Small drywall crews and hire shops need a rolling lift for plasterboard. One person must be able to load a sheet, raise it flat to a ceiling or at an angle to a slope or wall, and keep it there with both hands free for screwing. Sites often have no power, and the floors are dusty and not quite even. The sheet must stop at any height, and the lift must not roll away while it is loaded. It travels in a van, goes upstairs in pieces, and is taken apart and set up without tools.

The maker is a general metal-products firm. It has cutting, forming, machining, joining and finishing in house, and regular suppliers of castings, extrusions, mouldings, gears, heat treatment, rope, wheels and standard hardware.

| Need | Target |
|---|---|
| Made in a year | 3,000 |
| Sheets (trade sizes) | 1.22 m wide, 2.44 to 4.88 m long |
| Load raised and held | 68 kg |
| Longest unsupported stretch of a flat sheet | 1.2 m |
| Height of a flat sheet's underside | lowered at most 2.2 m, raised at least 4.1 m |
| Tilt for loading and slopes | at least 55° |
| Lengthwise levelling to the joists | at least 5° each way |
| Hand force at full load | at most 150 N |
| Holding capacity, hands off | at least 1.5 times full load |
| Any rope, chain or strap | breaks at no less than 5 times its working pull |
| Whole lift | at most 60 kg |
| Longest piece when taken apart | 2.0 m |
| Works cost | at most 350 euros |

**Design reasoning**

**What a sheet asks of the lift**

1. **Load.** The largest sheet covers 5.95 m². At about 10 kg/m² it weighs 60 kg. The 68 kg asked (667 N) leaves room for damp or dense board. The cradle and sliding sections add an estimated 28 kg, so the lifting pull is 96 × 9.81 = 942 N.

**Reaching 4.1 m from a piece that fits a van**

2. **Three mast sections.** Two sections are cheaper, but they fall short. A 2.0 m mast with 350 mm of overlap gives at most 1.65 m of stroke. Adding 35 mm under it and 140 mm of head above, it reaches 3.83 m. Three sections with two strokes of 1,330 mm lift the cradle from 1.97 to 4.63 m, and the closed mast is 1.79 m long.

3. **Plain sliding tubes.** The fixed housing is 67 mm square in 2.5 mm sheet. Inside it run tubes of 60 × 50 × 2 and 44 × 44 × 2 mm, with 1 mm of play a side. Rollers would cut the sway, but they add brackets, axles and adjustment to every joint, so I leave them out to save cost. At full height at least 350 mm of each section stays in the next.

4. **A housing in two formed halves.** A guide, whose lower end is also the stop, must be welded inside, down to 320 mm below the top. A bought tube gives no access there. Two halves do, and they leave the foot open toward the base.

**One rope, and room for it**

5. **Reeving.** The 3.2 mm rope runs from the drum over a pulley on the housing, down to the middle section's foot, up to its head, and down to the inner section's foot. The inner section rises first, then its shoe takes the middle section along. The inner tube sits off centre, which leaves 11 mm beside it for a 6 mm wide pulley. The pulley is 44 mm across, to turn inside a 46 mm bore. Each small pulley's axle draws out once its clips are off, so the rope can be renewed.

**Winding without gears**

6. **Direct drum.** A 3:1 gear would cut the hand force, but it would turn about 21 turns of the wheel into 63 and add gears and a case to the cost. I put the drum on the handwheel's own shaft. The core is 35 mm across and the handle sits at 220 mm radius. At 182.5 mm it would take 168 N with friction, 18 N too much.

7. **Two rope layers.** One layer would need about 25 turns × 3.2 = 80 mm of drum. I use 50 mm, to keep the overhung shaft short. The price is 942 N × 21.9 mm = 20.6 Nm on the second layer, against 18 Nm on the first.

8. **Band brake.** A pawl holds only in steps and must be freed under load. A lined band on a 76 mm hub holds anywhere. The load tightens it: over 319° at friction 0.4, the pull grows e^(0.4 × 5.56) = 9.2 times. With about 160 N in the slack end it holds 160 × 8.2 × 0.038 = 50 Nm. Raising the sprung arm lets the sheet down. The drum runs on dry bushes, so no oil lies beside the lining.

9. **Folding winch post.** In use, the wheel's axis stands 0.55 m out from the mast and 0.86 m high. With the beam turned square to the post, that is near the sheet's edge, where the user can see up past it. A slotted bar and a lock plate hold it there. Folded, the axis lies about 0.18 m from the mast for carrying.

**Standing on an uneven floor**

10. **Three castors.** Three always touch the floor; four would rock. Each is bought with a side brake and rated at 80 kg. A rod backstop also swings down to the floor while the lift is loaded. Whether brakes and rod keep it from rolling on a dusty, uneven floor isn't shown yet; a push test at full load must settle it.

11. **Two tubes in each outer leg.** Loaded, the lift weighs about 125 kg, and each outer castor carries about 423 N. At 750 mm from the pivot that is 317 Nm. One 25 × 2 mm tube (770 mm³) would see 410 MPa and yield. Two tubes, 130 mm apart at the pivots, share it as a couple of 2.4 kN.

12. **One catch folds both legs.** A yoke slides on the centre leg and swings both legs through tie arms. Pressing its ring draws the lock pin. The housing drops onto a seat on the hub, and an upright angle enters its pocket, so no tool is needed.

**Carrying 4.88 m of board on a 1.2 m beam**

13. **Outriggers side by side.** End to end, each would have only 600 mm of beam and could not reach far enough. Side by side, each uses the whole beam and keeps 362 mm inside at full reach. They lock at 0, 533 and 838 mm. At 838 mm the bays are 0.96, 1.04 and 0.96 m between centres, and each end hangs over by 0.96 m. The end supports are as wide as the crossarms, 970 mm: at 112 mm, up to 1.92 m of the sheet's long edges would hang free beyond each crossarm. The price is 3 kg and a bulkier cradle. For the stairs each outrigger draws out as a T, 1.26 m long and 0.97 m wide.

14. **Outrigger section.** At full reach 1.92 m of sheet, or 262 N, lies beyond each crossarm. Its middle is over the end support, which so carries nearly all of it, 878 mm beyond the beam's end. That is 230 Nm, and the support's own 1.7 kg adds 15 Nm. A 34 × 20 × 1.5 mm tube on edge sees about 189 MPa, so I use S355.

15. **Tilt and levelling.** The cradle hinges 122 mm ahead of the head post's axis and tilts 65°. Its load's weight holds it on either stop, and a latch secures it level. It also rocks 10° each way lengthwise. One preloaded spring, 309 N at 78 mm, holds 24 Nm before it gives.

16. **Loose crossarms and folding hooks.** The crossarms slide into tapered sockets and snap home. The hooks carry the sheet's lower edge; buttons lock them open for loading and free them to fold at the ceiling.

**Making 3,000 a year**

- Tubes and bars: sawn, then drilled in jigs. Stock sizes set the sections.
- Housing halves, pivot box, brackets and plates: laser-cut, and bent where needed. Each has one thickness and no dedicated tool.
- Hub lugs: blanked and pierced, since 24,000 a year pay for a die.
- Drum cups: spun, one shape for both ends of the drum.
- Legs and tie arms: tube with its ends pressed flat and pierced.
- Pulleys, axles, studs and shaft: turned.
- Structure: S235, with S355 in the more heavily loaded pieces; MIG-welded and powder-coated.
- Bought: castors, revolving handle, rope and stops, dry bushes, brake lining, clevis pins, clips, caps and screws.

**Putting it together**

1. Slide the yoke onto the centre leg before the castor socket traps it, then weld the hub. Rivet on the legs, rivet the tie arms to the yoke and clip them to the legs; fit the castors.
2. Weld the guide into the housing's front half, then close the box with the back half.
3. Fit pulleys and rope to the sections, slide them in from the foot, and fit the foot pin.
4. Fit brake and wheel to the post, mount it, and swage the rope at the drum last.
5. Fit the outriggers to the beam. Pin the rocker to the head's post, set its spring, then pin on the beam. Fit hooks and caps to the crossarms.
6. On site: open the base, seat the mast, drop in the cradle, snap on the crossarms.

**Check against the brief**

| Target | Verdict |
|---|---|
| 3,000 a year | Processes chosen for it; capacity not checked |
| Sheet sizes | Met; at 533 mm the supports span 2.39 m, inside a 2.44 m sheet |
| Load 68 kg | Sized for it; to be proof-tested |
| Unsupported 1.2 m | Met: 1.04 m between centres at most, along the sheet's middle and, with end supports as wide as the crossarms, along its long edges |
| Heights | Met: 1.97 and 4.63 m |
| Tilt, levelling | Met: 65°; 10° each way |
| Hand force 150 N | Estimated at 139 N: on the second layer 20.6 Nm / 0.22 m = 94 N, and an estimated 10 Nm of friction in brake, pulleys and slides adds 45 N; to be confirmed by a trial |
| Holding 1.5 times | Missed on a worn lining: estimated 2.4 times when new and 1.7 at 1 mm of wear, but under 1.5 beyond about 1.4 mm, all at friction 0.4; at 1 mm of wear, friction below 0.38 already loses the 1.5; to be tested |
| Rope 5 times | Met: 8.9 kN / 0.942 kN = 9.4 |
| Mass 60 kg | Estimated at 57 kg; to be weighed, as 3 kg to spare is no more than the estimate may be out |
| Longest piece 2.0 m | Met: 1.79 m |
| 350 euros | Not costed, which must be done before release; served by direct drive, plain slides, stock tube and few dedicated tools |

**What I trade away.** The brake's drag while lifting is the least certain part of the hand force. With the handle at 220 mm, 20.6 Nm for the load and 10 Nm of friction take 139 N, which a trial must confirm. The brake has no pawl or adjuster. It must be relined at 1 mm of wear, because its margin is lost at about 1.4 mm. A forgotten relining could drop a sheet, so a longer, softer spring and more room for the arm to sink must keep 1.5 times the load held down to the last 0.5 mm of lining; both have to be worked out for the lowest friction the lining shows in dust and damp, and any added drag counted into the hand force. The plain slides leave an estimated 60 mm of free sway each way at full height, so the lift wants a level floor. Sites seldom offer one. A 10 mm dip under one castor leans the raised sheet 40 mm further, 100 mm in all. Tilted 65° about the cradle's hinge, the sheet also has its middle 170 mm out from the mast. That makes 270 mm, while the nearest line between two castors lies 345 mm from the mast. A tipping test at full height on such a floor, with the sheet tilted out over that line, must still prove the stance. About 100 mm of the centre leg, under the yoke, has grease in place of powder.

The model that follows doesn't have the brake's longer spring and extra room yet. I am holding back its release for them and for the tipping and push tests, all for safety, and until it is costed.

design.py (build123d, millimetres) builds the pieces and their assembly, and ends with product, the parts list, where each made piece names the folder of its shop programs. Its other words: bodies: what moves as one, the first standing still; joins: how the copies of a body hold; joints: a tree, each at 0 in the pose drawn; stops: copies that meet at the end of a range; loops: pins that close a linkage; couples: gears, screws, belts and cables; followers: pushed along until they touch; springs: their two ends; cables: drawn only; order: each copy with the way it comes from, and how far; show: about six seconds of the product at work; along: threaded on before the wire is fixed; window: a spring in windows of both bodies; bends: pressed aside as the other moves; in_place: wound, tied or threaded where it sits; carries: the load of its use; yearly: how many are made in a year; spec: the ratings, loads, sizes and flows of such a product. Part 1 of 3:

FILE: design.py
"""Drywall panel lift for 68 kg: folding tripod, three-section mast, handwheel winch with band brake, tilting cradle."""
from math import asin, atan2, cos, degrees, dist, hypot, pi, radians, sin, sqrt, tan

from build123d import *


HEADING, SWIVEL, TILT = 147, -2, 65  # centre leg and beam from +x, cradle from level
CASTOR_HEADINGS = 225, 0, 102

# Pins, rivets and clips
PIN_D, PIN_HOLE, PIN_HEAD, PIN_END, SPLIT_HOLE = 10, 10.3, (18, 4), 4.5, 3.2  # clevis pins ISO 2341 B
POCKET_PIN, ROCK_PIN, FOOT_PIN, HINGE_PIN, POST_PIN = 22, 55, 75, 80, 160
RIVET_D, RIVET_HOLE = 8, 8.3
SMALL_CLIP, AXLE_CLIP = (6, 12, 0.7), (8, 16, 1)  # DIN 6799: groove, outside, thickness
LOCK_NUT, WASHER = (10, 16, 8.4, 11.4), (10.5, 30, 2.5)  # ISO 7040 and ISO 7093, M10
STUD_WASHER, PIN_WASHER, WAVE_WASHER = (8.4, 16, 1.6), (10.1, 16, 1), (10.5, 20, 0.5)  # ISO 7089 M8; DIN 988; DIN 137 M10, pressed flat
WING_SCREW, WING_BOSS, WINGS = (6, 16), (13, 11, 8), (33, 17, 3.3)  # DIN 316 M6 x 16
PLAY = 0.25  # beside a pivoting piece
SQUEEZE = 0.025  # soft caps are this much under size

# Hub and tripod
SEAT_Z, SEAT_T = 35, 6
SEAT_OUTLINE = (-30, 20), (-8, 52), (20, 52), (59, 26)  # its front edge keeps the lowered backstop from passing upright
HUB_T, HUB_FACE, HUB_NOSE, HUB_BACK, HUB_H = 6, 46, 52.5, -18, 250  # the tall angle
HUB_TIP, HUB_TAPER = 8, (170, 210)
SHORT_LEG, SHORT_H, SHORT_T = 60, 25, 4  # the short angle
LUG_W, LUG_T, LEG_PIVOT = 30, 4, (2, 71)
LEG_D, LEG_WALL, LEG_L, LEG_ANGLE, CENTRE_LEG_L, SLIDE_WALL = 25, 2, 750, 125, 845, 2.5
LEG_Z, BRACE_Z, BRACE_KNEES, BRACE_R = 178, (48, 139), (75, 680), 75
EYE_END, EYE_FLAT, TOE_FLAT = 13, 35, 12  # pressed tube ends
VENT_D, VENT_AT = 3, 50
STRUT_AT, STRUT_W, STRUT_T = 505, 20, 6
TIE_ROD_D, TIE_ROD_Z = 6, (42, 122)
SOCKET_D, SOCKET_L, SOCKET_TAP = 20, 80, 30
TIE_D, TIE_AT, TIE_DROP, TIE_FLAT = 20, 295, 32, 30
LEG_STUD_D = 14
YOKE_AT, YOKE_D, YOKE_WALL, YOKE_L, YOKE_PIN_AT, YOKE_TRAVEL, YOKE_FOLDED = 165, 32, 3, 100, 250, 530, 525
YOKE_T, YOKE_PLATE_L, YOKE_PLATE_W, YOKE_HORN, EAR, EAR_R = 3, 67, 36, 8, (45, 36), 14
RING_WIRE, RING_R, RING_RISE, RING_ARC, RING_BEND, RING_HEAD = 4, 21, 4.5, 138, 16, (6, 1.6)
PEG_D, PEG_L = 10, 8
BACKSTOP_AT, BACKSTOP_Z, BACKSTOP_D, BACKSTOP_W, BACKSTOP_L, BACKSTOP_R = 59, 66, 8, 40, 66, 10  # lowered, it stands at 65 degrees and wedges
LEDGE = 42, 20, 6  # the backstop hangs under it
TIP_D, TIP_L = 12, 22
CLAMP_T, CLAMP_L, CLAMP_GAP, CLAMP_SCREW, CLAMP_SCREW_AT = 2, 28, 2, (6, 10), 16  # clamps of backstop and hooks, M6 x 10
CASTOR_D, CASTOR_W, CASTOR_H, CASTOR_TRAIL, CASTOR_HEAD, CASTOR_T, CASTOR_AXLE = 100, 25, 118, 34, 38, 2.5, 8
STEM_D, STEM_L = 12, 25  # castor stem M12 x 25

# Spring lock pins of yoke and outriggers
PIN_BOX, PIN_BOX_WALL, PIN_BOX_R, PIN_BOX_AT = 25, 2, 3, 2  # the last from the beam's middle
LOCK_D, LOCK_HOLE, LOCK_L, LOCK_NOSE, LOCK_LEAD, LOCK_EYE, LOCK_EYE_D, LOCK_TRAVEL = 8, 8.5, 41, 11, 2, 37.5, 4.2, 7
LOCK_SPRING = 12.5, 1, 5, 27  # outside, wire, active coils, free length
STOP_SLEEVE_D, STOP_SLEEVE_BORE, STOP_FLANGE = 10, 8.2, (14, 1)
PULL_RING = 25, 2, 2.6  # split ring: outside, wire, both turns

# Mast
HOUSING, HOUSING_T, HOUSING_LIP, HOUSING_TOP, MAST_TOP = 67, 2.5, 14.5, 1820, 1825
FRONT_Z, WINDOW_EDGE = (245, 1773), 24.5
CHEEK_T, CHEEK_GAP, CHEEK_OUT, CHEEK_H, CHEEK_HOLES, POCKET_Z = 3, 9.5, 104, (170, 124), (69, 32), (1688, 1080)
ARM_T, ARM_H, ARM_ROOT, ARM_SPAN = 4, 28, -27, 152
CATCH_T, CATCH_RIM, CATCH_EAR = 6, 12, 76  # the pocket for the tall angle's tip; its ears brace the pivot arms
MIDDLE, INNER, SECTION_WALL, SECTION_R, SECTION_OFF = (60, 50), 44, 2, 3, -5  # precision tube EN 10305-5
MIDDLE_TOP, FORK_H, STAGE = 1790, 58, 1330
FOOT_PIN_AT, FOOT_EAR = (5, 67), 30  # the pin across the housing's foot, on which the sections stand
GUIDE_W, GUIDE_H, GUIDE_T, GUIDE_L = 30, 10, 2, 250
GUIDE_PLATE_L, GUIDE_PLATE_EAR = 230, 6
BLOCK = 20, 10, 40  # shoes and risers
CAP_T, MAST_SOCKET = 6, (30, 110, 2)
CABLE_D, GROOVE_W, PULLEY_BORE = 3.2, 3.6, 12
TOP_PULLEY, PULLEY = (70, 62.8, 7), (44, 37, 6)  # rim and groove diameters, width
PULLEY_PLANE, LOW_PULLEY_AT, PULLEY_INSET = 23.5, 5, 25
ANCHOR_AT, ANCHOR_IN_SHOE, ANCHOR_HOLE = 12, (6, 1), 4
AXLE_D, AXLE_TIP, AXLE_HOLE, AXLE_TIP_HOLE = 9.95, 7.9, 10.2, 8  # the axles draw out once their clips are off
GUARD_D, GUARD_GAP = 5, 1  # spring pin ISO 8752 that keeps a slack rope on the low pulley
PLUG_D = 8  # holes that plug welds fill
FERRULE = 8, 14
KEEPER_D, KEEPER_Z, KEEPER_AT, KEEPER_R, KEEPER_HEAD = 6, 1779, (2, 26), 9, (10, 2.5)  # retaining hook
KEEPER_L, KEEPER_TIP, KEEPER_SWING = 50, 25, 180
KEEPER_CLIP, KEEPER_HOLE, KEEPER_HOLE_Z = (11, 9, 2, 14), 12, 1808

# Winch; depths are measured backward from the mast's middle plane
POST_PIVOT, POST_LEAN, POST_D, POST_WALL, POST_ENDS, POST_DEPTH, FOLD = (70, 279), 31, 30, 3, (-18, 895), 55.5, 31.3
CROSS_D, CROSS_WALL, CROSS_L = 16, 2.5, 142
POST_GUSSET, GUSSET_T = (70, 76), 4
STUD_AT, STUD_D, STUD_BODY, STUD_THREAD = 665, 12, 22, (10, 17)
BAR_W, BAR_T, BAR_SLOT, BAR_SOLID, BAR_TAIL = 40, 5, 12.5, 55, 22
DOG_T, DOG_PIVOT, DOG_R, DOG_SWING, DOG_TAB = 4, 26, 46, 40, (-14, 44)  # lock plate
WHEEL_AT = 113, 741  # across and along the post
BRACKET_T, BRACKET_FLANGE, BRACKET_EDGE, BRACKET_ENDS, BRACKET_TOP = 4, 18, -119, (-108, 54), (-97.8, -30)
BRACKET_FOOT, BRACKET_NOSE = ((-92, -64), (22, -64)), ((64, -12), (62, 22))
DOUBLER_T, DOUBLER_ROOT, DOUBLER_R = 8, (-115, -92, 48), 30  # its edge behind the post and that edge's ends
SHAFT_BAR, SHAFT_D, BOSS_D, BOSS_T = 20, 19.95, 50, 4
BUSH = 20, 23, 16.5, 30, 1.5  # flanged dry bush ISO 3547: bore, seat, length, flange, its thickness
CORE_D, CORE_WALL, CORE_L, CORE_FRONT = 35, 6.5, 107, -46.5
CUP_D, CUP_H, CUP_T, CUP_R, CUP_DEPTHS, CUP_ANGLE = 115, 27, 3, 4, (-38, 12), 240
CABLE_HOLE, CABLE_EYE = (24, 5), (36, 8)  # in the cup: radius, diameter; the eye: place, radius
RIM_R, RIM_D, RIM_WALL, RIM_ARC, RIM_DEPTH, SPOKE_D, SPOKE_ANGLE = 239.5, 13, 1.5, 359.8, -55, 9, 60
HANDLE_LUG, HANDLE_LUG_T, GRIP_D, GRIP_L, SPINDLE_D = 26, 6, (19, 25), 104, 10
BRAKE_D, BRAKE_WALL, BRAKE_L, LINING_T, LINING_BITE, BAND_T, BAND_W = 76, 3, 46, 3, 0.1, 0.8, 20
BRAKE_STUD_D, BAND_EYE, BAND_CURL, BAND_FLAT = 10, 10.4, 280, 2
ANCHOR_W, ANCHOR_ANGLE, BAND_SCREW, BAND_SCREWS_AT = 12, -6, (4, 8), (5, 15)  # M4 x 8
LEVER_T, LEVER_ANGLE, LEVER_LIFT, LEVER_R, SPRING_EYE, SPRING_HOLE = 4, 33, 8, 110, (62, 162), 4
HEEL_R, HEEL_W = 72, 16
BRAKE_ROD = 85, 162  # from and to, as radii
BRAKE_SPRING, SPRING_HOOK_AT = (13, 2.2, 30, 22), (-78, 15)  # outside, wire, coils, stretch; its hole in the flange
SPRING_HOOKS = 11.3, 4.2  # from the coils to the holes in lever and flange

# Head and cradle; y runs back from the hinge pin
HINGE_Z, BEAM_Y, ROCK, ROCK_Z = 1858, 110, 10, -8
HEAD_POST_D, HEAD_POST_Z = 25, (-140, 6)
COLLAR_T, COLLAR_Y, COLLAR_R = 6, (72, 158), 5
ROCKER_W, ROCKER_T, ROCKER_TOP, ROCKER_FRONT, BULKHEAD_T, HORN = 66, 3, 17, 16, 4, (-35, -50)
ROCK_SPRING, ROCK_SPRING_L, ROCK_SPRING_ARM = (28, 4, 6, 66), 56, 78  # one spring, squeezed either way
WINDOW_T, WINDOW_GAP, WINDOW_NOSE, WINDOW_HOLE = 4, 1, (4, 17), 11  # the two plates in whose windows it lies
WINDOW_SIDE = (13, 32), (13, 46), (36, 56), (36, 101)  # from the rock pin; the waist leaves the latch free to the fingers
LATCH_T, LATCH_R, LATCH_STUD_AT = 4, 13, (-21, 32)  # it lies on its stud well past upright
LATCH_OFF, WAVE_GAP = 4, 0.85  # room for the stud's weld and for the wave washer
BOX_W, BOX_T, BOX_FRONT, BOX_DEEP, BOX_SIDE, BOX_HOLES = 73, 3, -21, -62, ((10, -62), (45, -20)), (20, 7)
BEAM_L, BEAM_W, BEAM_H, BEAM_WALL, BEAM_R = 1200, 50, 40, 2, 3
BEAM_GUSSET, BEAM_GUSSET_SLOPE = (102, 76), 33
DIVIDER_L, DIVIDER_T = 320, 3
OUTRIGGER_W, OUTRIGGER_H, OUTRIGGER_WALL, OUTRIGGER_R, LANE = 20, 34, 1.5, 2.5, 12.25  # they and the beam are precision tube EN 10305-5
TEE_AT, TEE_L, REACHES = 640, 970, (0, 533, 838)  # the tees are as wide as the crossarms, to carry the sheet's long edges
CROSSARM, CROSSARM_WALL, CROSSARM_R, CROSSARM_L, CROSSARM_AT = 40, 1.5, 3, 970, 522
END_CAP_L, END_CAP_SKIN, END_CAP_END = 32, 1.8, 4
TAPER_L, TAPER_W, TAPER_T = 104, (50, 68), 5
DOVETAIL_T, DOVETAIL_R, DOVETAIL_ANGLE, DOVETAIL_LIP = 2.5, 2, 130, 8
TAB_W, TAB_T, TAB_ROOT, TAB_L, TAB_RIVETS, BLIND_D = 20, 0.8, 38, 62, (12, 28), 4
TAB_DIP, TAB_RIM = 16, 6  # the length of tab that dips into the socket's slot, and the rim that it presses on
TAB_GAP, TAPER_PLAY, TAPER_STOP = 1.2, 0.4, 5  # the plate's shoulders seat it before the taper can wedge
HOOK_AT, HOOK_D, HOOK_W, HOOK_L, HOOK_RISE, HOOK_BEND, HOOK_R = -380, 8, 62, 240, 56, 112, 12
HOOK_BAR_D, HOOK_BAR_AT = 11, 62
PAD_W, PAD_T, PAD_Y = 25, 12, (-52, 34)
BUTTON_W, BUTTON_T, BUTTON_Y, BUTTON_AT = 20, 6, (-26, 12), -38  # turned over the hook bar, it locks the hook open

BASE = Align.CENTER, Align.CENTER, Align.MIN
SQ2 = sqrt(2)


def polar(r, angle):
    return r * cos(radians(angle)), r * sin(radians(angle))


def turned(point, angle):
    return tuple(Vector(point).rotate(Axis.Z, angle))[:2]


def bearing(a, b):
    return degrees(atan2(b[1] - a[1], b[0] - a[0]))


# Worked out from the sizes
HALF = HOUSING / 2
APEX = HALF * SQ2
HUB_CORNER = HUB_NOSE * SQ2 - HUB_FACE
LEG_ROOT = turned(LEG_PIVOT, -45)
LEG_END = LEG_L - SOCKET_D / 2
LEG_ENDS = EYE_FLAT + 1.2 * LEG_D, TOE_FLAT + 1.2 * LEG_D  # from each end to where the tube is round
BRACE_RISE = BRACE_Z[1] - BRACE_Z[0]
SLIDE_L = CENTRE_LEG_L - SOCKET_D / 2 - HUB_NOSE
BRACE_SLOPE = bearing(*zip(BRACE_KNEES, BRACE_Z))
STRUT_FOOT = BRACE_Z[0] + (STRUT_AT - BRACE_KNEES[0]) * tan(radians(BRACE_SLOPE)) + LEG_D / 2 / cos(radians(BRACE_SLOPE))
STRUT_L = LEG_Z - LEG_D / 2 - STRUT_FOOT
TIE_ROD_SLOPE = bearing((0, TIE_ROD_Z[0]), (SLIDE_L, TIE_ROD_Z[1]))
TIE_ROD_L = hypot(SLIDE_L, TIE_ROD_Z[1] - TIE_ROD_Z[0]) - TIE_ROD_D * tan(radians(TIE_ROD_SLOPE))
TIE_ENDS = (YOKE_AT + EAR[0], EAR[1]), tuple(Vector(LEG_ROOT) + polar(TIE_AT, LEG_ANGLE))[:2]
TIE_L = dist(*TIE_ENDS) + 2 * EYE_END
TIE_GRIP = 2 * LEG_WALL + 4 * PLAY
YOKE_PLATE_Z = TIE_GRIP / 2 - TIE_DROP
RING_FOOT = LOCK_NOSE - LOCK_EYE - PIN_BOX_WALL - YOKE_D / 2
LOCK_SEAT = PIN_BOX_WALL + SMALL_CLIP[2] + STOP_FLANGE[1]
LOCK_SPRING_L = PIN_BOX - PIN_BOX_WALL - LOCK_SEAT
BACKSTOP_LEAN = degrees(asin((BACKSTOP_AT + BACKSTOP_W / 2 - (HUB_FACE + TIP_D / 2) * SQ2) / BACKSTOP_L))
BACKSTOP_SWING = BACKSTOP_LEAN + 90 + degrees(asin((BACKSTOP_Z - TIP_D / 2) / BACKSTOP_L))
FORK_Z = FOOT_PIN_AT[1] + PIN_D / 2
MIDDLE_Z = FORK_Z + FORK_H
MIDDLE_L = MIDDLE_TOP - MIDDLE_Z
LOW_PULLEY_Z, HIGH_PULLEY_Z = MIDDLE_Z - PULLEY_INSET, MIDDLE_TOP - PULLEY_INSET
GUARD_Z = LOW_PULLEY_Z - PULLEY[0] / 2 - GUARD_GAP - GUARD_D / 2
AXLE_CLIP_AT = PULLEY[2] / 2 + PLAY + 0.05  # from the pulley's middle plane
INNER_Z = LOW_PULLEY_Z + PIN_D / 2
INNER_L = MAST_TOP - CAP_T - INNER_Z
STOP_Z = MIDDLE_TOP - GUIDE_PLATE_L - BLOCK[2]
ANCHOR_X, ANCHOR_Z = SECTION_OFF + INNER / 2 + BLOCK[1] / 2 + ANCHOR_IN_SHOE[1], STOP_Z - STAGE - BLOCK[2]
TOP_PULLEY_AT, BAR_PIN_AT = (CHEEK_HOLES[0], POCKET_Z[0] + CHEEK_HOLES[1]), (CHEEK_HOLES[0], POCKET_Z[1] - CHEEK_HOLES[1])
STUD_XY = tuple(Vector(POST_PIVOT) + turned((0, STUD_AT), -POST_LEAN))[:2]
WHEEL_XY = tuple(Vector(POST_PIVOT) + turned(WHEEL_AT, -POST_LEAN))[:2]
BAR_L = dist(STUD_XY, BAR_PIN_AT)
BRACKET_DEPTH = POST_DEPTH + POST_D / 2
CORE_BACK = CORE_FRONT + CORE_L
SHAFT_END = CORE_FRONT - BUSH[4] - PLAY
LEVER_DEPTH = CORE_BACK + BUSH[4] + PLAY
BAND_DEPTH = CUP_DEPTHS[1] + CUP_T + BRAKE_L - BAND_W
BAND_R = BRAKE_D / 2 + LINING_T - LINING_BITE
BAND_LEAD = degrees(atan2(BAND_FLAT, BAND_R + BAND_T + BAND_EYE / 2))
BAND_STUD_R = hypot(BAND_FLAT, BAND_R + BAND_T + BAND_EYE / 2)
BAND_WRAP = 360 + ANCHOR_ANGLE - LEVER_ANGLE - BAND_LEAD
ANCHOR_XY = BAND_R + BAND_T + ANCHOR_W / 2, BAND_FLAT + ANCHOR_W / 2  # outward and onward from where the band leaves the hub
ANCHOR_L = BRACKET_DEPTH + BRACKET_T - BAND_DEPTH
LEVER_STUD_L = LEVER_DEPTH + LEVER_T - BAND_DEPTH + 2
SPRING_HOLES = (Vector(*polar(SPRING_EYE[0], LEVER_ANGLE + SPRING_EYE[1]), LEVER_DEPTH + LEVER_T / 2),
                Vector(*turned((SPRING_HOOK_AT[0], BRACKET_ENDS[1] + 1.5 * BRACKET_T), -POST_LEAN), BRACKET_DEPTH - SPRING_HOOK_AT[1]))
SPRING_WAY = (SPRING_HOLES[1] - SPRING_HOLES[0]).normalized()
SPRING_ENDS = SPRING_HOLES[0] + SPRING_WAY * SPRING_HOOKS[0], SPRING_HOLES[1] - SPRING_WAY * SPRING_HOOKS[1]
BRAKE_SPRING_L = (SPRING_ENDS[1] - SPRING_ENDS[0]).length
SPOKE_L = RIM_R - RIM_D / 2 - CUP_D / 2
HANDLE_R = RIM_R - RIM_D / 2 - HANDLE_LUG / 2
HEAD_BACK = BEAM_Y + BEAM_W / 2
ROCKER_BACK = HEAD_BACK + LATCH_OFF
ROCKER_NOSE = ROCKER_TOP - 2 * ROCKER_T
WINDOW_Y = ROCKER_BACK + LATCH_T + WAVE_GAP
REACH = ROCKER_BACK - BULKHEAD_T - 2 * PLAY - HEAD_POST_D / 2  # from the hinge pin to the mast
COLLAR_TOP = MAST_TOP + COLLAR_T - HINGE_Z
ROCKER_FOOT = ROCK_Z - (ROCK_Z - COLLAR_TOP - ROCKER_W / 2 * sin(radians(ROCK))) / cos(radians(ROCK))
BEAM_Z = ROCKER_TOP + BOX_T + BEAM_H / 2
LATCH_L = dist((0, ROCK_Z), LATCH_STUD_AT)
LATCH_SEAT = ROCKER_W / 2 - ROCKER_T, ROCKER_NOSE  # open, the latch lies on the rocker's side
LATCH_REST = bearing((0, ROCK_Z), LATCH_SEAT) + degrees(asin(LATCH_R / dist((0, ROCK_Z), LATCH_SEAT)))
LATCH_SWING = bearing((0, ROCK_Z), LATCH_STUD_AT) - LATCH_REST
OUTRIGGER_L = BEAM_L / 2 + TEE_AT + CROSSARM / 2
OUTRIGGER_HOLES = [BEAM_L + PIN_BOX / 2 - reach for reach in REACHES]
TAB_DROP = (TAPER_T - TAB_T) * TAB_L / (TAB_L - TAB_DIP)
TAB_AT = -TAPER_L / 2 - TAB_GAP - TAB_L - TAB_ROOT
CASTOR_HUB = CASTOR_TRAIL, 0, CASTOR_D / 2 - CASTOR_H
HOOK_RAISE = degrees(asin((PAD_T + HOOK_D / 2 - HOOK_BAR_D / 2) / HOOK_BAR_AT))
HOOK_SWING = 180 + 2 * HOOK_RAISE
PAD_HOLES = BUTTON_AT - PAD_Y[0], CLAMP_SCREW_AT - PAD_Y[0]
KEEPER_CLIP_AT = KEEPER_AT[1] - KEEPER_HEAD[1] - 2 * PLAY - KEEPER_CLIP[3]
SHOE_AT = ANCHOR_AT - CABLE_D - BLOCK[0] / 2
MIDDLE_PLUG = MIDDLE[0] / 2, SHOE_AT - SECTION_OFF, STOP_Z + BLOCK[2] / 2 - MIDDLE_Z
BEAM_PLUGS = [(0, -BEAM_H / 2, z) for z in (DIVIDER_L - 2 * PLUG_D, BEAM_L - DIVIDER_L + 2 * PLUG_D)]

FORK_HOLES = [(d, (side * MIDDLE[0] / 2, LOW_PULLEY_AT - SECTION_OFF, z - FORK_Z))
              for d, side, z in ((AXLE_HOLE, 1, LOW_PULLEY_Z), (AXLE_TIP_HOLE, -1, LOW_PULLEY_Z), (GUARD_D, 1, GUARD_Z), (GUARD_D, -1, GUARD_Z))]

# Turned steps: (diameter, length) from z = 0
LEG_STUD_STEPS = (RIVET_D, 3), (SMALL_CLIP[0], SMALL_CLIP[2] + 0.1), (RIVET_D, TIE_GRIP + STUD_WASHER[2]), (LEG_STUD_D, TIE_DROP - TIE_GRIP / 2 - LEG_D / 2)
LOCK_PIN_STEPS = (LOCK_D, LOCK_NOSE - 0.05), (SMALL_CLIP[0], SMALL_CLIP[2] + 0.1), (LOCK_D, LOCK_L - LOCK_NOSE - SMALL_CLIP[2] - 0.05)

STOP_SLEEVE_STEPS = (STOP_SLEEVE_D, LOCK_SPRING_L - LOCK_TRAVEL), STOP_FLANGE
AXLE_GROOVE, AXLE_SEAT = (AXLE_CLIP[0], AXLE_CLIP[2] + 0.1), PULLEY[2] + 2 * PLAY
AXLE_END = MIDDLE[0] / 2 - PULLEY_PLANE - AXLE_SEAT / 2 - AXLE_GROOVE[1]
HIGH_AXLE_STEPS = (AXLE_TIP, GUIDE_T), (AXLE_D, GUIDE_H - AXLE_GROOVE[1] - AXLE_END), AXLE_GROOVE, (AXLE_D, AXLE_END)
LOW_JOURNAL = (AXLE_D, AXLE_END), AXLE_GROOVE, (AXLE_D, AXLE_SEAT), AXLE_GROOVE, (AXLE_D, 1.5)
LOW_AXLE_STEPS = *LOW_JOURNAL, (PIN_D, MIDDLE[0] - SECTION_WALL - sum(length for _, length in LOW_JOURNAL)), (AXLE_TIP, SECTION_WALL)
BAR_STUD_STEPS = STUD_THREAD, (STUD_D, BAR_T + DOG_T + 4 * PLAY), (STUD_BODY, POST_DEPTH - POST_D / 2 - BAR_T / 2 - PLAY), (STUD_D, POST_D - 1)
SHAFT_STEPS = STUD_THREAD, (SHAFT_D, BRACKET_DEPTH + BRACKET_T + DOUBLER_T + 6 - SHAFT_END)


# Stock shapes

def round_stock(d, length, wall=0):
    with BuildPart() as stock:
        with BuildSketch():
            Circle(d / 2)
            if wall:
                Circle(d / 2 - wall, mode=Mode.SUBTRACT)
        extrude(amount=length)
    return stock.part


def box_stock(w, h, wall, r, length):
    with BuildPart() as stock:
        with BuildSketch():
            RectangleRounded(w, h, r)
            RectangleRounded(w - 2 * wall, h - 2 * wall, r - wall, mode=Mode.SUBTRACT)
        extrude(amount=length)
    return stock.part


def channel_stock(w, h, wall, length):
    with BuildPart() as stock:
        with BuildSketch():
            Rectangle(w, h, align=(Align.CENTER, Align.MIN))
            with Locations((0, wall)):
                Rectangle(w - 2 * wall, h, align=(Align.CENTER, Align.MIN), mode=Mode.SUBTRACT)
        extrude(amount=length)
    return stock.part


def stepped(steps, lead=0.5):
    """A turned pin along z with chamfered ends; the lead is the chamfer at z = 0."""
    with BuildPart() as pin:
        z = 0
        for d, length in steps:
            with Locations((0, 0, z)):
                Cylinder(d / 2, length, align=BASE)
            z += length
        for end, size in (0, lead), (-1, 0.5):
            chamfer(pin.edges().filter_by(GeomType.CIRCLE).group_by(Axis.Z)[end], size)
    return pin.part


def folded(points, t, r):
    """Section of bent sheet. The points are its outside corners, counter-clockwise; r is the inside radius."""
    with BuildSketch() as section:
        with BuildLine():
            FilletPolyline(*points, radius=r + t)
            offset(amount=t, side=Side.LEFT)
        make_face()
    return section.sketch


def flange(a, b, t, r, angle, length):
    """A flange bent up from the edge a to b of a plate that lies on z = 0, left of that edge."""
    run = Vector(b) - Vector(a)
    with BuildPart() as wall:
        with BuildSketch(Plane(origin=a, x_dir=run.cross(Vector(0, 0, 1)), z_dir=-run)):
            with BuildLine():
                bend = JernArc((0, 0), (1, 0), r + t, angle)
                PolarLine(bend @ 1, length, angle)
                offset(amount=t, side=Side.LEFT)
            make_face()
        extrude(amount=-run.length)
    return wall.part


def bent_rod(line, d, wall=0):
    with BuildPart() as rod:
        with BuildSketch(Plane(line @ 0, z_dir=line % 0)):
            Circle(d / 2)
            if wall:
                Circle(d / 2 - wall, mode=Mode.SUBTRACT)
        sweep(path=line)
    return rod.part


def pressed_end(d, flat, wall=LEG_WALL):
    """A tube's end pressed shut, from x = 0 to where it is round again."""
    wide = pi * (d - wall) / 2 + wall
    with BuildPart() as end:
        with BuildSketch(Plane.YZ):
            SlotOverall(wide, 2 * wall)
        extrude(amount=flat)
        for inset, mode in (0, Mode.ADD), (wall - 0.05, Mode.SUBTRACT):
            with BuildSketch(Plane.YZ.offset(flat)):
                SlotOverall(wide - 2 * inset, 2 * (wall - inset))
            with BuildSketch(Plane.YZ.offset(flat + 1.2 * d)):
                with BuildLine():
                    for start, arc in (-89, 178), (89, 2), (91, 178), (269, 2):  # one arc for each side of the flat
                        CenterArc((0, 0), d / 2 - inset, start, arc)
                make_face()
            loft(mode=mode)
    return end.part


def rod_clamp(d, width):
    """A strap that bridges from the rod under its arch to its heel on z = 0; the screw between them sets the friction."""
    ramp = 45
    sag = CLAMP_T * (1 - cos(radians(ramp)))
    with BuildPart() as clamp:
        with BuildSketch(Plane.YZ):
            with BuildLine():
                Line((-d / 2, d / 2 - CLAMP_T - 0.1), (-d / 2, d / 2))
                arch = CenterArc((0, d / 2), d / 2, 180, -90 - ramp)
                slope = PolarLine(arch @ 1, ((arch @ 1).Y - 2 * sag - CLAMP_GAP) / sin(radians(ramp)), -ramp)
                knee = JernArc(slope @ 1, slope % 1, 2 * CLAMP_T, ramp)
                bridge = Line(knee @ 1, (CLAMP_L, CLAMP_GAP))
                heel = JernArc(bridge @ 1, bridge % 1, CLAMP_T, -ramp)
                PolarLine(heel @ 1, (CLAMP_GAP - sag) / sin(radians(ramp)), -ramp)
                offset(amount=CLAMP_T, side=Side.LEFT)
            make_face()
        extrude(amount=width / 2, both=True)
        with Locations((0, CLAMP_SCREW_AT)):
            Hole(CLAMP_SCREW[0] / 2 + 0.3)
    return clamp.part


def cross_hole(d, at, along, length=200):
    """The room of a hole, centred on a point."""
    return Plane(at, z_dir=along) * Cylinder(d / 2, length, mode=Mode.PRIVATE)


def cut(*tools):
    add(tools, mode=Mode.SUBTRACT)


# Base

def make_seat_plate():
    with BuildPart() as plate:
        with BuildSketch() as outline:
            Polygon(*[(x, -y) for x, y in SEAT_OUTLINE], *SEAT_OUTLINE[::-1], align=None)
            fillet(outline.vertices(), 4)
        extrude(amount=SEAT_T)
    return plate.part


def make_tall_angle():
    with BuildPart() as angle:
        with BuildSketch():
            add(folded([(HUB_FACE, HUB_BACK), (HUB_FACE, HUB_CORNER), (HUB_CORNER, HUB_FACE), (HUB_BACK, HUB_FACE)], HUB_T, HUB_T))
        extrude(amount=HUB_H)
        with BuildSketch(Plane.XZ, Plane.YZ):  # the tip that enters the housing's pocket
            Polygon((HUB_BACK, HUB_TAPER[0]), (HUB_TIP, HUB_TAPER[1]), (HUB_TIP, HUB_H - 10), (HUB_TIP + 5, HUB_H), (HUB_BACK, HUB_H), align=None)
        extrude(amount=HUB_FACE, both=True, mode=Mode.SUBTRACT)
    return angle.part


def make_short_angle():
    with BuildPart() as angle:
        with BuildSketch():
            add(folded([(0, SHORT_LEG), (0, 0), (SHORT_LEG, 0)], SHORT_T, SHORT_T))
        extrude(amount=SHORT_H)
    return angle.part


def make_lug():
    with BuildPart() as lug:
        with BuildSketch() as outline:
            Circle(LUG_W / 2)
            Rectangle(LUG_W, LEG_PIVOT[1] - HUB_FACE, align=(Align.CENTER, Align.MAX))
            fillet(outline.vertices().group_by(Axis.Y)[0], LUG_T / 2)
            Circle(RIVET_HOLE / 2, mode=Mode.SUBTRACT)
        extrude(amount=LUG_T)
    return lug.part


def make_slide_tube():
    with BuildPart() as tube:
        add(bent_rod(Edge.make_line((0, 0), (SLIDE_L - LEG_ENDS[1], 0)), LEG_D, SLIDE_WALL))
        add(Pos(SLIDE_L, 0) * Rot(90, 0, 180) * pressed_end(LEG_D, TOE_FLAT, SLIDE_WALL))
        for shift in 0, YOKE_FOLDED:
            cut(cross_hole(LOCK_HOLE, (YOKE_PIN_AT - HUB_NOSE + shift, 0, -LEG_D / 2), (0, 0, 1), LEG_D))
    return tube.part


def make_tie_rod():
    return round_stock(TIE_ROD_D, TIE_ROD_L)


def make_castor_socket():
    with BuildPart() as socket:
        Cylinder(SOCKET_D / 2, SOCKET_L, align=BASE)
        Cylinder(STEM_D / 2, SOCKET_TAP, align=BASE, mode=Mode.SUBTRACT)
        Cylinder(10.2 / 2, SOCKET_TAP + 6, align=BASE, mode=Mode.SUBTRACT)  # tap drill for M12
    return socket.part


def leg_line(rise=0):
    start, end = (LEG_ENDS[0] - EYE_END, 0, 0), (LEG_END - LEG_ENDS[1], 0, rise)
    with BuildLine() as line:
        FilletPolyline(start, (BRACE_KNEES[0], 0, 0), (BRACE_KNEES[1], 0, rise), end, radius=BRACE_R) if rise else Line(start, end)
    return line.wire()


def leg_tube(rise):
    """A leg's tube from its pivot: the eye is pressed level and the toe upright."""
    with BuildPart() as tube:
        add(bent_rod(leg_line(rise), LEG_D, LEG_WALL))
        add(Pos(-EYE_END, 0) * pressed_end(LEG_D, EYE_FLAT))
        add(Pos(LEG_END, 0, rise) * Rot(90, 0, 180) * pressed_end(LEG_D, TOE_FLAT))
        Hole(RIVET_HOLE / 2)
        cut(cross_hole(VENT_D, (VENT_AT - EYE_END, 0, -LEG_D / 2), (0, 0, 1), LEG_D))
    return tube.part


def make_leg_tube():
    return leg_tube(0)


def make_leg_brace():
    return leg_tube(BRACE_RISE)


def make_leg_strut():
    drop = STRUT_W / 2 * tan(radians(BRACE_SLOPE))
    with BuildPart() as strut:
        with BuildSketch():
            Polygon((-STRUT_W / 2, -drop), (STRUT_W / 2, drop), (STRUT_W / 2, STRUT_L), (-STRUT_W / 2, STRUT_L), align=None)
        extrude(amount=STRUT_T / 2, both=True)
    return strut.part


def make_leg_stud():
    return stepped(LEG_STUD_STEPS)


def make_tie_arm():
    end = TIE_FLAT + 1.2 * TIE_D
    with BuildPart() as arm:
        add(bent_rod(Edge.make_line((end, 0), (TIE_L - end, 0)), TIE_D, LEG_WALL))
        with Locations(Pos(), Pos(TIE_L, 0) * Rot(0, 0, 180)):
            add(pressed_end(TIE_D, TIE_FLAT))
        with Locations((EYE_END, 0), (TIE_L - EYE_END, 0)):
            Hole(RIVET_HOLE / 2)
        cut(cross_hole(VENT_D, (VENT_AT, 0, -TIE_D / 2), (0, 0, 1), TIE_D))
    return arm.part


def make_yoke_sleeve():
    with BuildPart() as sleeve:
        add(round_stock(YOKE_D, YOKE_L, YOKE_WALL))
        cut(cross_hole(LOCK_HOLE, (YOKE_D / 2, 0, YOKE_PIN_AT - YOKE_AT), (1, 0, 0), YOKE_D))
    return sleeve.part


def make_yoke_plate():
    a, b, y = 3 * YOKE_T, YOKE_PLATE_L - 2 * YOKE_T, YOKE_PLATE_W / 2
    wall = -YOKE_PLATE_Z - YOKE_HORN - 2 * YOKE_T
    with BuildPart() as plate:
        with BuildSketch():
            Polygon((a, -y), (b, -y), (b, y), (a, y), align=None)
            with Locations((EAR[0], 0)):
                SlotCenterToCenter(2 * EAR[1], 2 * EAR_R, rotation=90)
                with GridLocations(0, 2 * EAR[1], 1, 2):
                    Circle(RIVET_HOLE / 2, mode=Mode.SUBTRACT)
        extrude(amount=YOKE_T)
        add([flange((b, -y), (b, y), YOKE_T, YOKE_T, 90, wall), flange((a, y), (a, -y), YOKE_T, YOKE_T, 90, wall)])
        cut(cross_hole(YOKE_D, (0, 0, -YOKE_PLATE_Z), (1, 0, 0)))  # saddles for the sleeve
    return plate.part


def yoke_ring_line(tail=0):
    with BuildLine() as line:
        FilletPolyline((-LOCK_D / 2 - tail, RING_FOOT), (RING_R, RING_FOOT), (RING_R, RING_RISE), radius=RING_BEND)
        CenterArc((0, RING_RISE), RING_R, 0, RING_ARC)
    return line.wire()


def make_yoke_ring():
    """Its foot passes through the lock pin's eye and is riveted over."""
    with BuildPart() as ring:
        add(bent_rod(yoke_ring_line(), RING_WIRE))
        with BuildSketch(Plane.YZ.offset(-LOCK_D / 2)):
            with Locations((RING_FOOT, 0)):
                Circle(RING_HEAD[0] / 2)
        extrude(amount=-RING_HEAD[1])
    return ring.part


def make_peg():
    return round_stock(PEG_D, PEG_L)


def make_pin_box():
    with BuildPart() as box:
        add(box_stock(PIN_BOX, PIN_BOX, PIN_BOX_WALL, PIN_BOX_R, PIN_BOX))
        cut(cross_hole(LOCK_HOLE, (0, 0, PIN_BOX / 2), (0, 1, 0)))
    return box.part


def make_lock_pin():
    with BuildPart() as pin:
        add(stepped(LOCK_PIN_STEPS, LOCK_LEAD))
        cut(cross_hole(LOCK_EYE_D, (0, 0, LOCK_EYE), (1, 0, 0)))
    return pin.part


def make_stop_sleeve():
    """Seats the lock spring on the pin's clip, and meets the pin box when the pin is pulled."""
    (d, length), (rim, t) = STOP_SLEEVE_STEPS
    with BuildPart() as sleeve:
        Cylinder(d / 2, length, align=BASE)
        with Locations((0, 0, length)):
            Cylinder(rim / 2, t, align=BASE)
        Hole(STOP_SLEEVE_BORE / 2)
    return sleeve.part


def make_lock_spring():
    return round_stock(LOCK_SPRING[0], LOCK_SPRING_L, LOCK_SPRING[1])


def backstop_line():
    x = BACKSTOP_W / 2
    with BuildLine() as line:
        FilletPolyline((-x, BACKSTOP_L), (-x, 0), (x, 0), (x, BACKSTOP_L), radius=BACKSTOP_R)
    return line.wire()


def make_backstop():
    return bent_rod(backstop_line(), BACKSTOP_D)


def make_backstop_ledge():
    with BuildPart() as ledge:
        Box(*LEDGE, align=(Align.MIN, Align.CENTER, Align.MIN))
        with Locations((BACKSTOP_AT + CLAMP_SCREW_AT - HUB_NOSE, 0)):
            Hole(CLAMP_SCREW[0] / 2)
    return ledge.part


def make_backstop_clamp():
    return rod_clamp(BACKSTOP_D, BACKSTOP_W - 2 * BACKSTOP_R)


# Mast; x and y run along the housing's faces, the winch lies off the corner between them

def make_housing_back():
    lip, x, z = HOUSING_LIP - HALF, FOOT_PIN_AT[0], FOOT_PIN_AT[1] - SEAT_Z
    with BuildPart() as half:
        with BuildSketch():
            add(folded([(lip, HALF), (-HALF, HALF), (-HALF, -HALF), (HALF, -HALF), (HALF, lip)], HOUSING_T, HOUSING_T))
        extrude(amount=HOUSING_TOP - SEAT_Z)
        with BuildSketch(Plane.XZ.offset(-HALF)):  # ear for the foot pin
            with Locations((x, z)):
                Circle(FOOT_EAR / 2)
                Rectangle(x - lip, FOOT_EAR, align=(Align.MAX, Align.CENTER))
        extrude(amount=HOUSING_T)
        cut(cross_hole(PIN_HOLE, (x, 0, z), (0, 1, 0)))
    return half.part


def make_housing_front():
    lip, height = HOUSING_LIP - HALF, FRONT_Z[1] - FRONT_Z[0]
    with BuildPart() as half:
        with BuildSketch():
            add(folded([(HALF, lip), (HALF, HALF), (lip, HALF)], HOUSING_T, HOUSING_T))
        extrude(amount=height)
        with Locations((HALF, KEEPER_CLIP_AT, height)):  # ear for the retaining hook
            Box(HOUSING_T, KEEPER_CLIP[3], KEEPER_Z + KEEPER_CLIP[0] - FRONT_Z[1], align=(Align.MAX, Align.MIN, Align.MIN))
        with Locations((WINDOW_EDGE, WINDOW_EDGE, TOP_PULLEY_AT[1] - FRONT_Z[0])):  # pulley window
            Box(HALF, HALF, TOP_PULLEY[0], align=(Align.MIN, Align.MIN, Align.CENTER), mode=Mode.SUBTRACT)
    return half.part


def make_pocket_cheek():
    root = APEX - CHEEK_GAP / 2
    with BuildPart() as cheek:
        with BuildSketch() as outline:
            Polygon((root, -CHEEK_H[0] / 2), (CHEEK_OUT, -CHEEK_H[1] / 2), (CHEEK_OUT, CHEEK_H[1] / 2), (root, CHEEK_H[0] / 2), align=None)
            fillet(outline.vertices(), 2)
            with Locations((CHEEK_HOLES[0], CHEEK_HOLES[1]), (CHEEK_HOLES[0], -CHEEK_HOLES[1])):
                Circle(PIN_HOLE / 2, mode=Mode.SUBTRACT)
        extrude(amount=CHEEK_T)
    return cheek.part


def make_pivot_arm():
    root, y = turned((ARM_ROOT, HALF), -45), ARM_SPAN / 2
    with BuildPart() as arm:
        with BuildSketch():
            add(folded([(POST_PIVOT[0] + ARM_H / 2, y), (root[0] + y - root[1], y), root], ARM_T, ARM_T))
        extrude(amount=ARM_H / 2, both=True)
        fillet(arm.edges().filter_by(Axis.Y).group_by(Axis.X)[-1], ARM_H / 2 - 2)
        cut(cross_hole(PIN_HOLE, (POST_PIVOT[0], y, 0), (0, 1, 0), 4 * ARM_T))
    return arm.part


def make_pocket_plate():
    face, corner, tip = HUB_FACE + 2 * PLAY, HUB_CORNER + PLAY, HUB_TIP - 2 * PLAY
    rim = face + CATCH_RIM
    side = [(face, corner), (face, tip), (HALF, tip), (HALF, ARM_ROOT), (CATCH_EAR, ARM_ROOT), (CATCH_EAR, ARM_ROOT + 2 * ARM_T), (rim, tip), (rim, HALF)]
    with BuildPart() as plate:
        with BuildSketch():
            Polygon(*side, *[(y, x) for x, y in side[::-1]], align=None)
        extrude(amount=CATCH_T)
    return plate.part


def make_guide():
    x = GUIDE_W / 2
    with BuildPart() as guide:
        with BuildSketch():
            add(folded([(-x, GUIDE_H), (-x, 0), (x, 0), (x, GUIDE_H)], GUIDE_T, GUIDE_T))
        extrude(amount=GUIDE_L)
    return guide.part


def make_guide_plate():
    """Hangs by its ears in the middle section's mouth, between the inner section and the high pulley."""
    with BuildPart() as plate:
        with BuildSketch():
            Rectangle(MIDDLE[1] - 2 * SECTION_WALL - 0.2, GUIDE_PLATE_L, align=(Align.CENTER, Align.MAX))
            Rectangle(MIDDLE[1], GUIDE_PLATE_EAR, align=(Align.CENTER, Align.MIN))
            with Locations((0, -PULLEY_INSET)):
                Circle(AXLE_TIP_HOLE / 2, mode=Mode.SUBTRACT)
        extrude(amount=GUIDE_T)
    return plate.part


def make_middle_section():
    with BuildPart() as tube:
        add(box_stock(*MIDDLE, SECTION_WALL, SECTION_R, MIDDLE_L))
        seat = MIDDLE[0] / 2, 0, MIDDLE_L - PULLEY_INSET
        cut(cross_hole(AXLE_HOLE, seat, (1, 0, 0), 10), cross_hole(PLUG_D, MIDDLE_PLUG, (1, 0, 0), 10))
    return tube.part


def make_pulley_fork():
    x, y = MIDDLE[0] / 2, MIDDLE[1] / 2
    with BuildPart() as fork:
        with BuildSketch():
            add(folded([(-x, y), (-x, -y), (x, -y), (x, y)], SECTION_WALL, 0.8 * SECTION_WALL))
        extrude(amount=FORK_H)
        cut(*[cross_hole(d, at, (1, 0, 0), 10) for d, at in FORK_HOLES])
    return fork.part


def make_block():
    with BuildPart() as block:
        Box(*BLOCK, align=BASE)
    return block.part

def make_anchor_shoe():
    with BuildPart() as shoe:
        Box(*BLOCK, align=BASE)
        with Locations((-ANCHOR_IN_SHOE[0], ANCHOR_IN_SHOE[1])):
            Hole(ANCHOR_HOLE / 2)
    return shoe.part


def make_inner_section():
    with BuildPart() as tube:
        add(box_stock(INNER, INNER, SECTION_WALL, SECTION_R, INNER_L))
        cut(cross_hole(KEEPER_HOLE, (INNER / 2, KEEPER_AT[0] - SECTION_OFF, KEEPER_HOLE_Z - INNER_Z), (1, 0, 0), 10))
    return tube.part

def make_mast_cap():
    with BuildPart() as cap:
        with BuildSketch():
            RectangleRounded(INNER - 1, INNER - 1, SECTION_R)
            Circle(MAST_SOCKET[0] / 2 + 0.1, mode=Mode.SUBTRACT)
        extrude(amount=CAP_T)
    return cap.part


def make_mast_socket():
    return round_stock(*MAST_SOCKET)


def pulley(rim, groove, width):
    with BuildPart() as wheel:
        with BuildSketch(Plane.XZ):
            Polygon((PULLEY_BORE / 2, 0), (rim / 2, 0), (rim / 2, width), (PULLEY_BORE / 2, width), align=None)
            with Locations((groove / 2 + rim / 2, width / 2)):
                SlotOverall(rim, GROOVE_W, mode=Mode.SUBTRACT)
        revolve(axis=Axis.Z)
    return wheel.part


def make_top_pulley():
    return pulley(*TOP_PULLEY)


def make_pulley():
    return pulley(*PULLEY)


def make_high_axle():
    return stepped(HIGH_AXLE_STEPS)


def make_low_axle():
    return stepped(LOW_AXLE_STEPS)


def retaining_hook_line():
    """The tip slopes back toward the pivot, so that the inner section's pull draws it in."""
    with BuildLine() as line:
        FilletPolyline((0, KEEPER_AT[1], 0), (0, KEEPER_AT[0], 0), (0, KEEPER_AT[0], -KEEPER_L), (KEEPER_TIP, KEEPER_AT[0], KEEPER_TIP - KEEPER_L), radius=KEEPER_R)
    return line.wire()


def make_retaining_hook():
    with BuildPart() as hook:
        add(bent_rod(retaining_hook_line(), KEEPER_D))
        with BuildSketch(Plane.XZ.offset(-KEEPER_AT[1])):
            Circle(KEEPER_HEAD[0] / 2)
        extrude(amount=KEEPER_HEAD[1])
    return hook.part


def make_hook_clip():
    return channel_stock(*KEEPER_CLIP)


# Winch

def make_post():
    with BuildPart() as post:
        add(round_stock(POST_D, POST_ENDS[1] - POST_ENDS[0], POST_WALL))
        for d, at in (CROSS_D, 0), (STUD_D, STUD_AT):
            cut(cross_hole(d + 0.25, (0, 0, at - POST_ENDS[0]), (0, 1, 0)))
    return post.part


def make_post_foot():
    return round_stock(POST_D - 2 * POST_WALL - 0.2, POST_WALL)


def make_cross_tube():
    return round_stock(CROSS_D, CROSS_L, CROSS_WALL)


def gusset(a, b, t):
    with BuildPart() as plate:
        with BuildSketch():
            Polygon((0, 0), (a, 0), (a, 2), (2, b), (0, b), align=None)
        extrude(amount=t)
    return plate.part


def make_post_gusset():
    return gusset(*POST_GUSSET, GUSSET_T)


def make_bar_stud():
    return stepped(BAR_STUD_STEPS)


def make_slide_bar():
    with BuildPart() as bar:
        with BuildSketch():
            SlotCenterPoint(((BAR_TAIL - BAR_L) / 2, 0), (BAR_TAIL, 0), BAR_W)
            SlotCenterPoint(((BAR_SOLID - BAR_L - PLAY) / 2, 0), (-PLAY, 0), BAR_SLOT, mode=Mode.SUBTRACT)
            for x, d in (-BAR_L, PIN_HOLE), (DOG_PIVOT, RIVET_HOLE):
                with Locations((x, 0)):
                    Circle(d / 2, mode=Mode.SUBTRACT)
        extrude(amount=BAR_T)
    return bar.part


def make_lock_plate():
    """Its bayonet slot drops over the post's stud; lifted, the slot's mouth lies along the bar."""
    mouth = 180 + DOG_SWING
    with BuildPart() as plate:
        with BuildSketch() as outline:
            with BuildLine():
                rim = CenterArc((0, 0), DOG_R, 160, DOG_SWING + 42)
                Polyline(rim @ 1, (8, -14), (14, 6), (DOG_TAB[0] + 10, DOG_TAB[1]), (DOG_TAB[0] - 10, DOG_TAB[1]), rim @ 0)
            make_face()
            fillet(outline.vertices(), 7)
            with BuildLine(mode=Mode.PRIVATE) as slot:
                CenterArc((0, 0), DOG_PIVOT, 180.5, DOG_SWING - 1)
            SlotArc(slot.edge(), BAR_SLOT, mode=Mode.SUBTRACT)
            SlotCenterPoint(polar(DOG_R, mouth - 0.5), polar(DOG_PIVOT, mouth - 0.5), BAR_SLOT, mode=Mode.SUBTRACT)
            Circle(RIVET_HOLE / 2, mode=Mode.SUBTRACT)
        extrude(amount=DOG_T)
    return plate.part


def make_winch_bracket():
    """Seen from in front of the post, with x toward the mast; the flanges rise toward the wheel."""
    def flip(points, angle=0):
        return [(-x, y) for x, y in (turned(p, angle) for p in points)]
    foot, top = flip(BRACKET_FOOT), flip([(x, BRACKET_ENDS[1]) for x in BRACKET_TOP], -POST_LEAN)
    edge = flip([(BRACKET_EDGE, y) for y in BRACKET_ENDS], -POST_LEAN)
    with BuildPart() as bracket:
        with BuildSketch():
            Polygon(*foot[::-1], *edge, *top, *flip(BRACKET_NOSE)[::-1], align=None)
            Circle(SHAFT_BAR / 2 + 0.1, mode=Mode.SUBTRACT)
            with Locations(flip([ANCHOR_XY], ANCHOR_ANGLE)):
                RectangleRounded(ANCHOR_W + 0.6, ANCHOR_W + 0.6, 0.6, rotation=-ANCHOR_ANGLE, mode=Mode.SUBTRACT)
        extrude(amount=BRACKET_T)
        add([flange(*ends, BRACKET_T, BRACKET_T, 90, BRACKET_FLANGE) for ends in (foot[::-1], top)])
        hook = SPRING_HOLES[1]
        cut(cross_hole(SPRING_HOLE, (-hook.X, hook.Y, BRACKET_T + SPRING_HOOK_AT[1]), turned((0, 1), POST_LEAN), 10))
    return bracket.part


def make_doubler():
    """Welded behind the bracket, it carries the overhung shaft's moment to the post."""
    x, *ends = DOUBLER_ROOT
    with BuildPart() as plate:
        with BuildSketch() as outline:
            Polygon((x, ends[0]), (DOUBLER_R, -DOUBLER_R), (DOUBLER_R, DOUBLER_R), (x, ends[1]), align=None)
            fillet(outline.vertices(), DOUBLER_T)
            Circle(SHAFT_BAR / 2 + 0.1, mode=Mode.SUBTRACT)
        extrude(amount=DOUBLER_T)
    return plate.part


def make_shaft_boss():
    return round_stock(BOSS_D, BOSS_T, (BOSS_D - SHAFT_BAR) / 2 - 0.1)


def make_shaft():
    return stepped(SHAFT_STEPS)


def make_drum_core():
    return round_stock(CORE_D, CORE_L, (CORE_D - BUSH[1]) / 2)


def make_drum_cup():
    with BuildPart() as cup:
        with BuildSketch(Plane.XZ):
            add(folded([(CORE_D / 2 + 0.1, 0), (CUP_D / 2, 0), (CUP_D / 2, CUP_H)], CUP_T, CUP_R))
        revolve(axis=Axis.Z)
        with Locations((CABLE_HOLE[0], 0)):
            Hole(CABLE_HOLE[1] / 2)
    return cup.part


def make_brake_hub():
    return round_stock(BRAKE_D, BRAKE_L, BRAKE_WALL)


def make_rim():
    with BuildPart() as rim:
        with BuildSketch(Plane.XZ):
            with Locations((RIM_R, 0)):
                Circle(RIM_D / 2)
                Circle(RIM_D / 2 - RIM_WALL, mode=Mode.SUBTRACT)
        revolve(axis=Axis.Z, revolution_arc=RIM_ARC)  # the ends are butt-welded
    return rim.part


def make_spoke():
    return round_stock(SPOKE_D, SPOKE_L - 0.1)


def make_handle_spoke():
    return round_stock(SPOKE_D, SPOKE_L - HANDLE_LUG)


def make_handle_lug():
    return round_stock(HANDLE_LUG, HANDLE_LUG_T, (HANDLE_LUG - SPINDLE_D - 0.5) / 2)


def make_brake_lever():
    heel = 180 + degrees(asin((BRACKET_T - BRACKET_FOOT[0][1] - HEEL_W / 2) / HEEL_R)) - LEVER_LIFT - LEVER_ANGLE  # meets the bracket's flange
    with BuildPart() as lever:
        with BuildSketch() as outline:
            SlotCenterPoint((LEVER_R / 2, 0), (0, 0), 2 * BRAKE_STUD_D)
            Circle(BUSH[3] / 2 + 2)
            for end, w in (polar(*SPRING_EYE), 3.5 * SPRING_HOLE), (polar(HEEL_R, heel), HEEL_W):
                SlotCenterPoint(Vector(end) / 2, end, w)
            fillet(outline.vertices().filter_by(lambda v: Vector(v).length < HEEL_R / 2), 2)
            for at, d in ((0, 0), BUSH[0] + 0.3), ((BAND_STUD_R, 0), BRAKE_STUD_D + 0.2), (polar(*SPRING_EYE), SPRING_HOLE):
                with Locations(at):
                    Circle(d / 2, mode=Mode.SUBTRACT)
        extrude(amount=LEVER_T)
    return lever.part


def make_brake_rod():
    return round_stock(BACKSTOP_D, BRAKE_ROD[1] - BRAKE_ROD[0])


def make_lever_stud():
    return round_stock(BRAKE_STUD_D, LEVER_STUD_L)


def make_band_anchor():
    with BuildPart() as bar:
        Box(ANCHOR_W, ANCHOR_W, ANCHOR_L, align=BASE)
        cut(*[cross_hole(BAND_SCREW[0], (0, 0, z), (1, 0, 0)) for z in BAND_SCREWS_AT])
    return bar.part


def make_brake_band():
    """Spring strip. Its eye hooks over the lever's stud; its tail, which takes the load, is screwed to the anchor."""
    with BuildPart() as band:
        with BuildSketch():
            with BuildLine():
                wrap = CenterArc((0, 0), BAND_R, 0, BAND_WRAP)
                flat = Line(wrap @ 0, wrap @ 0 - (wrap % 0) * BAND_FLAT)
                JernArc(flat @ 1, flat % 1, BAND_EYE / 2 + BAND_T, BAND_CURL)
                Line(wrap @ 1, wrap @ 1 + (wrap % 1) * (BAND_FLAT + ANCHOR_W))
                offset(amount=BAND_T, side=Side.LEFT)
            make_face()
        extrude(amount=BAND_W)
        cut(*[cross_hole(BAND_SCREW[0] + 0.3, (*turned((BAND_R, ANCHOR_XY[1]), BAND_WRAP), z), polar(1, BAND_WRAP), 3 * BAND_T) for z in BAND_SCREWS_AT])
    return band.part


def make_brake_spring():
    return round_stock(BRAKE_SPRING[0], BRAKE_SPRING_L, BRAKE_SPRING[1])


# Head and cradle

def make_head_post():
    with BuildPart() as post:
        add(round_stock(HEAD_POST_D, HEAD_POST_Z[1] - HEAD_POST_Z[0]))
        cut(cross_hole(PIN_D + 0.2, (0, 0, ROCK_Z - HEAD_POST_Z[0]), (0, 1, 0)))
    return post.part


def make_head_collar():
    with BuildPart() as collar:
        with BuildSketch():
            with Locations((0, sum(COLLAR_Y) / 2 - REACH)):
                RectangleRounded(ROCKER_W, COLLAR_Y[1] - COLLAR_Y[0], COLLAR_R)
            Circle(HEAD_POST_D / 2 + 0.1, mode=Mode.SUBTRACT)
        extrude(amount=COLLAR_T)
    return collar.part
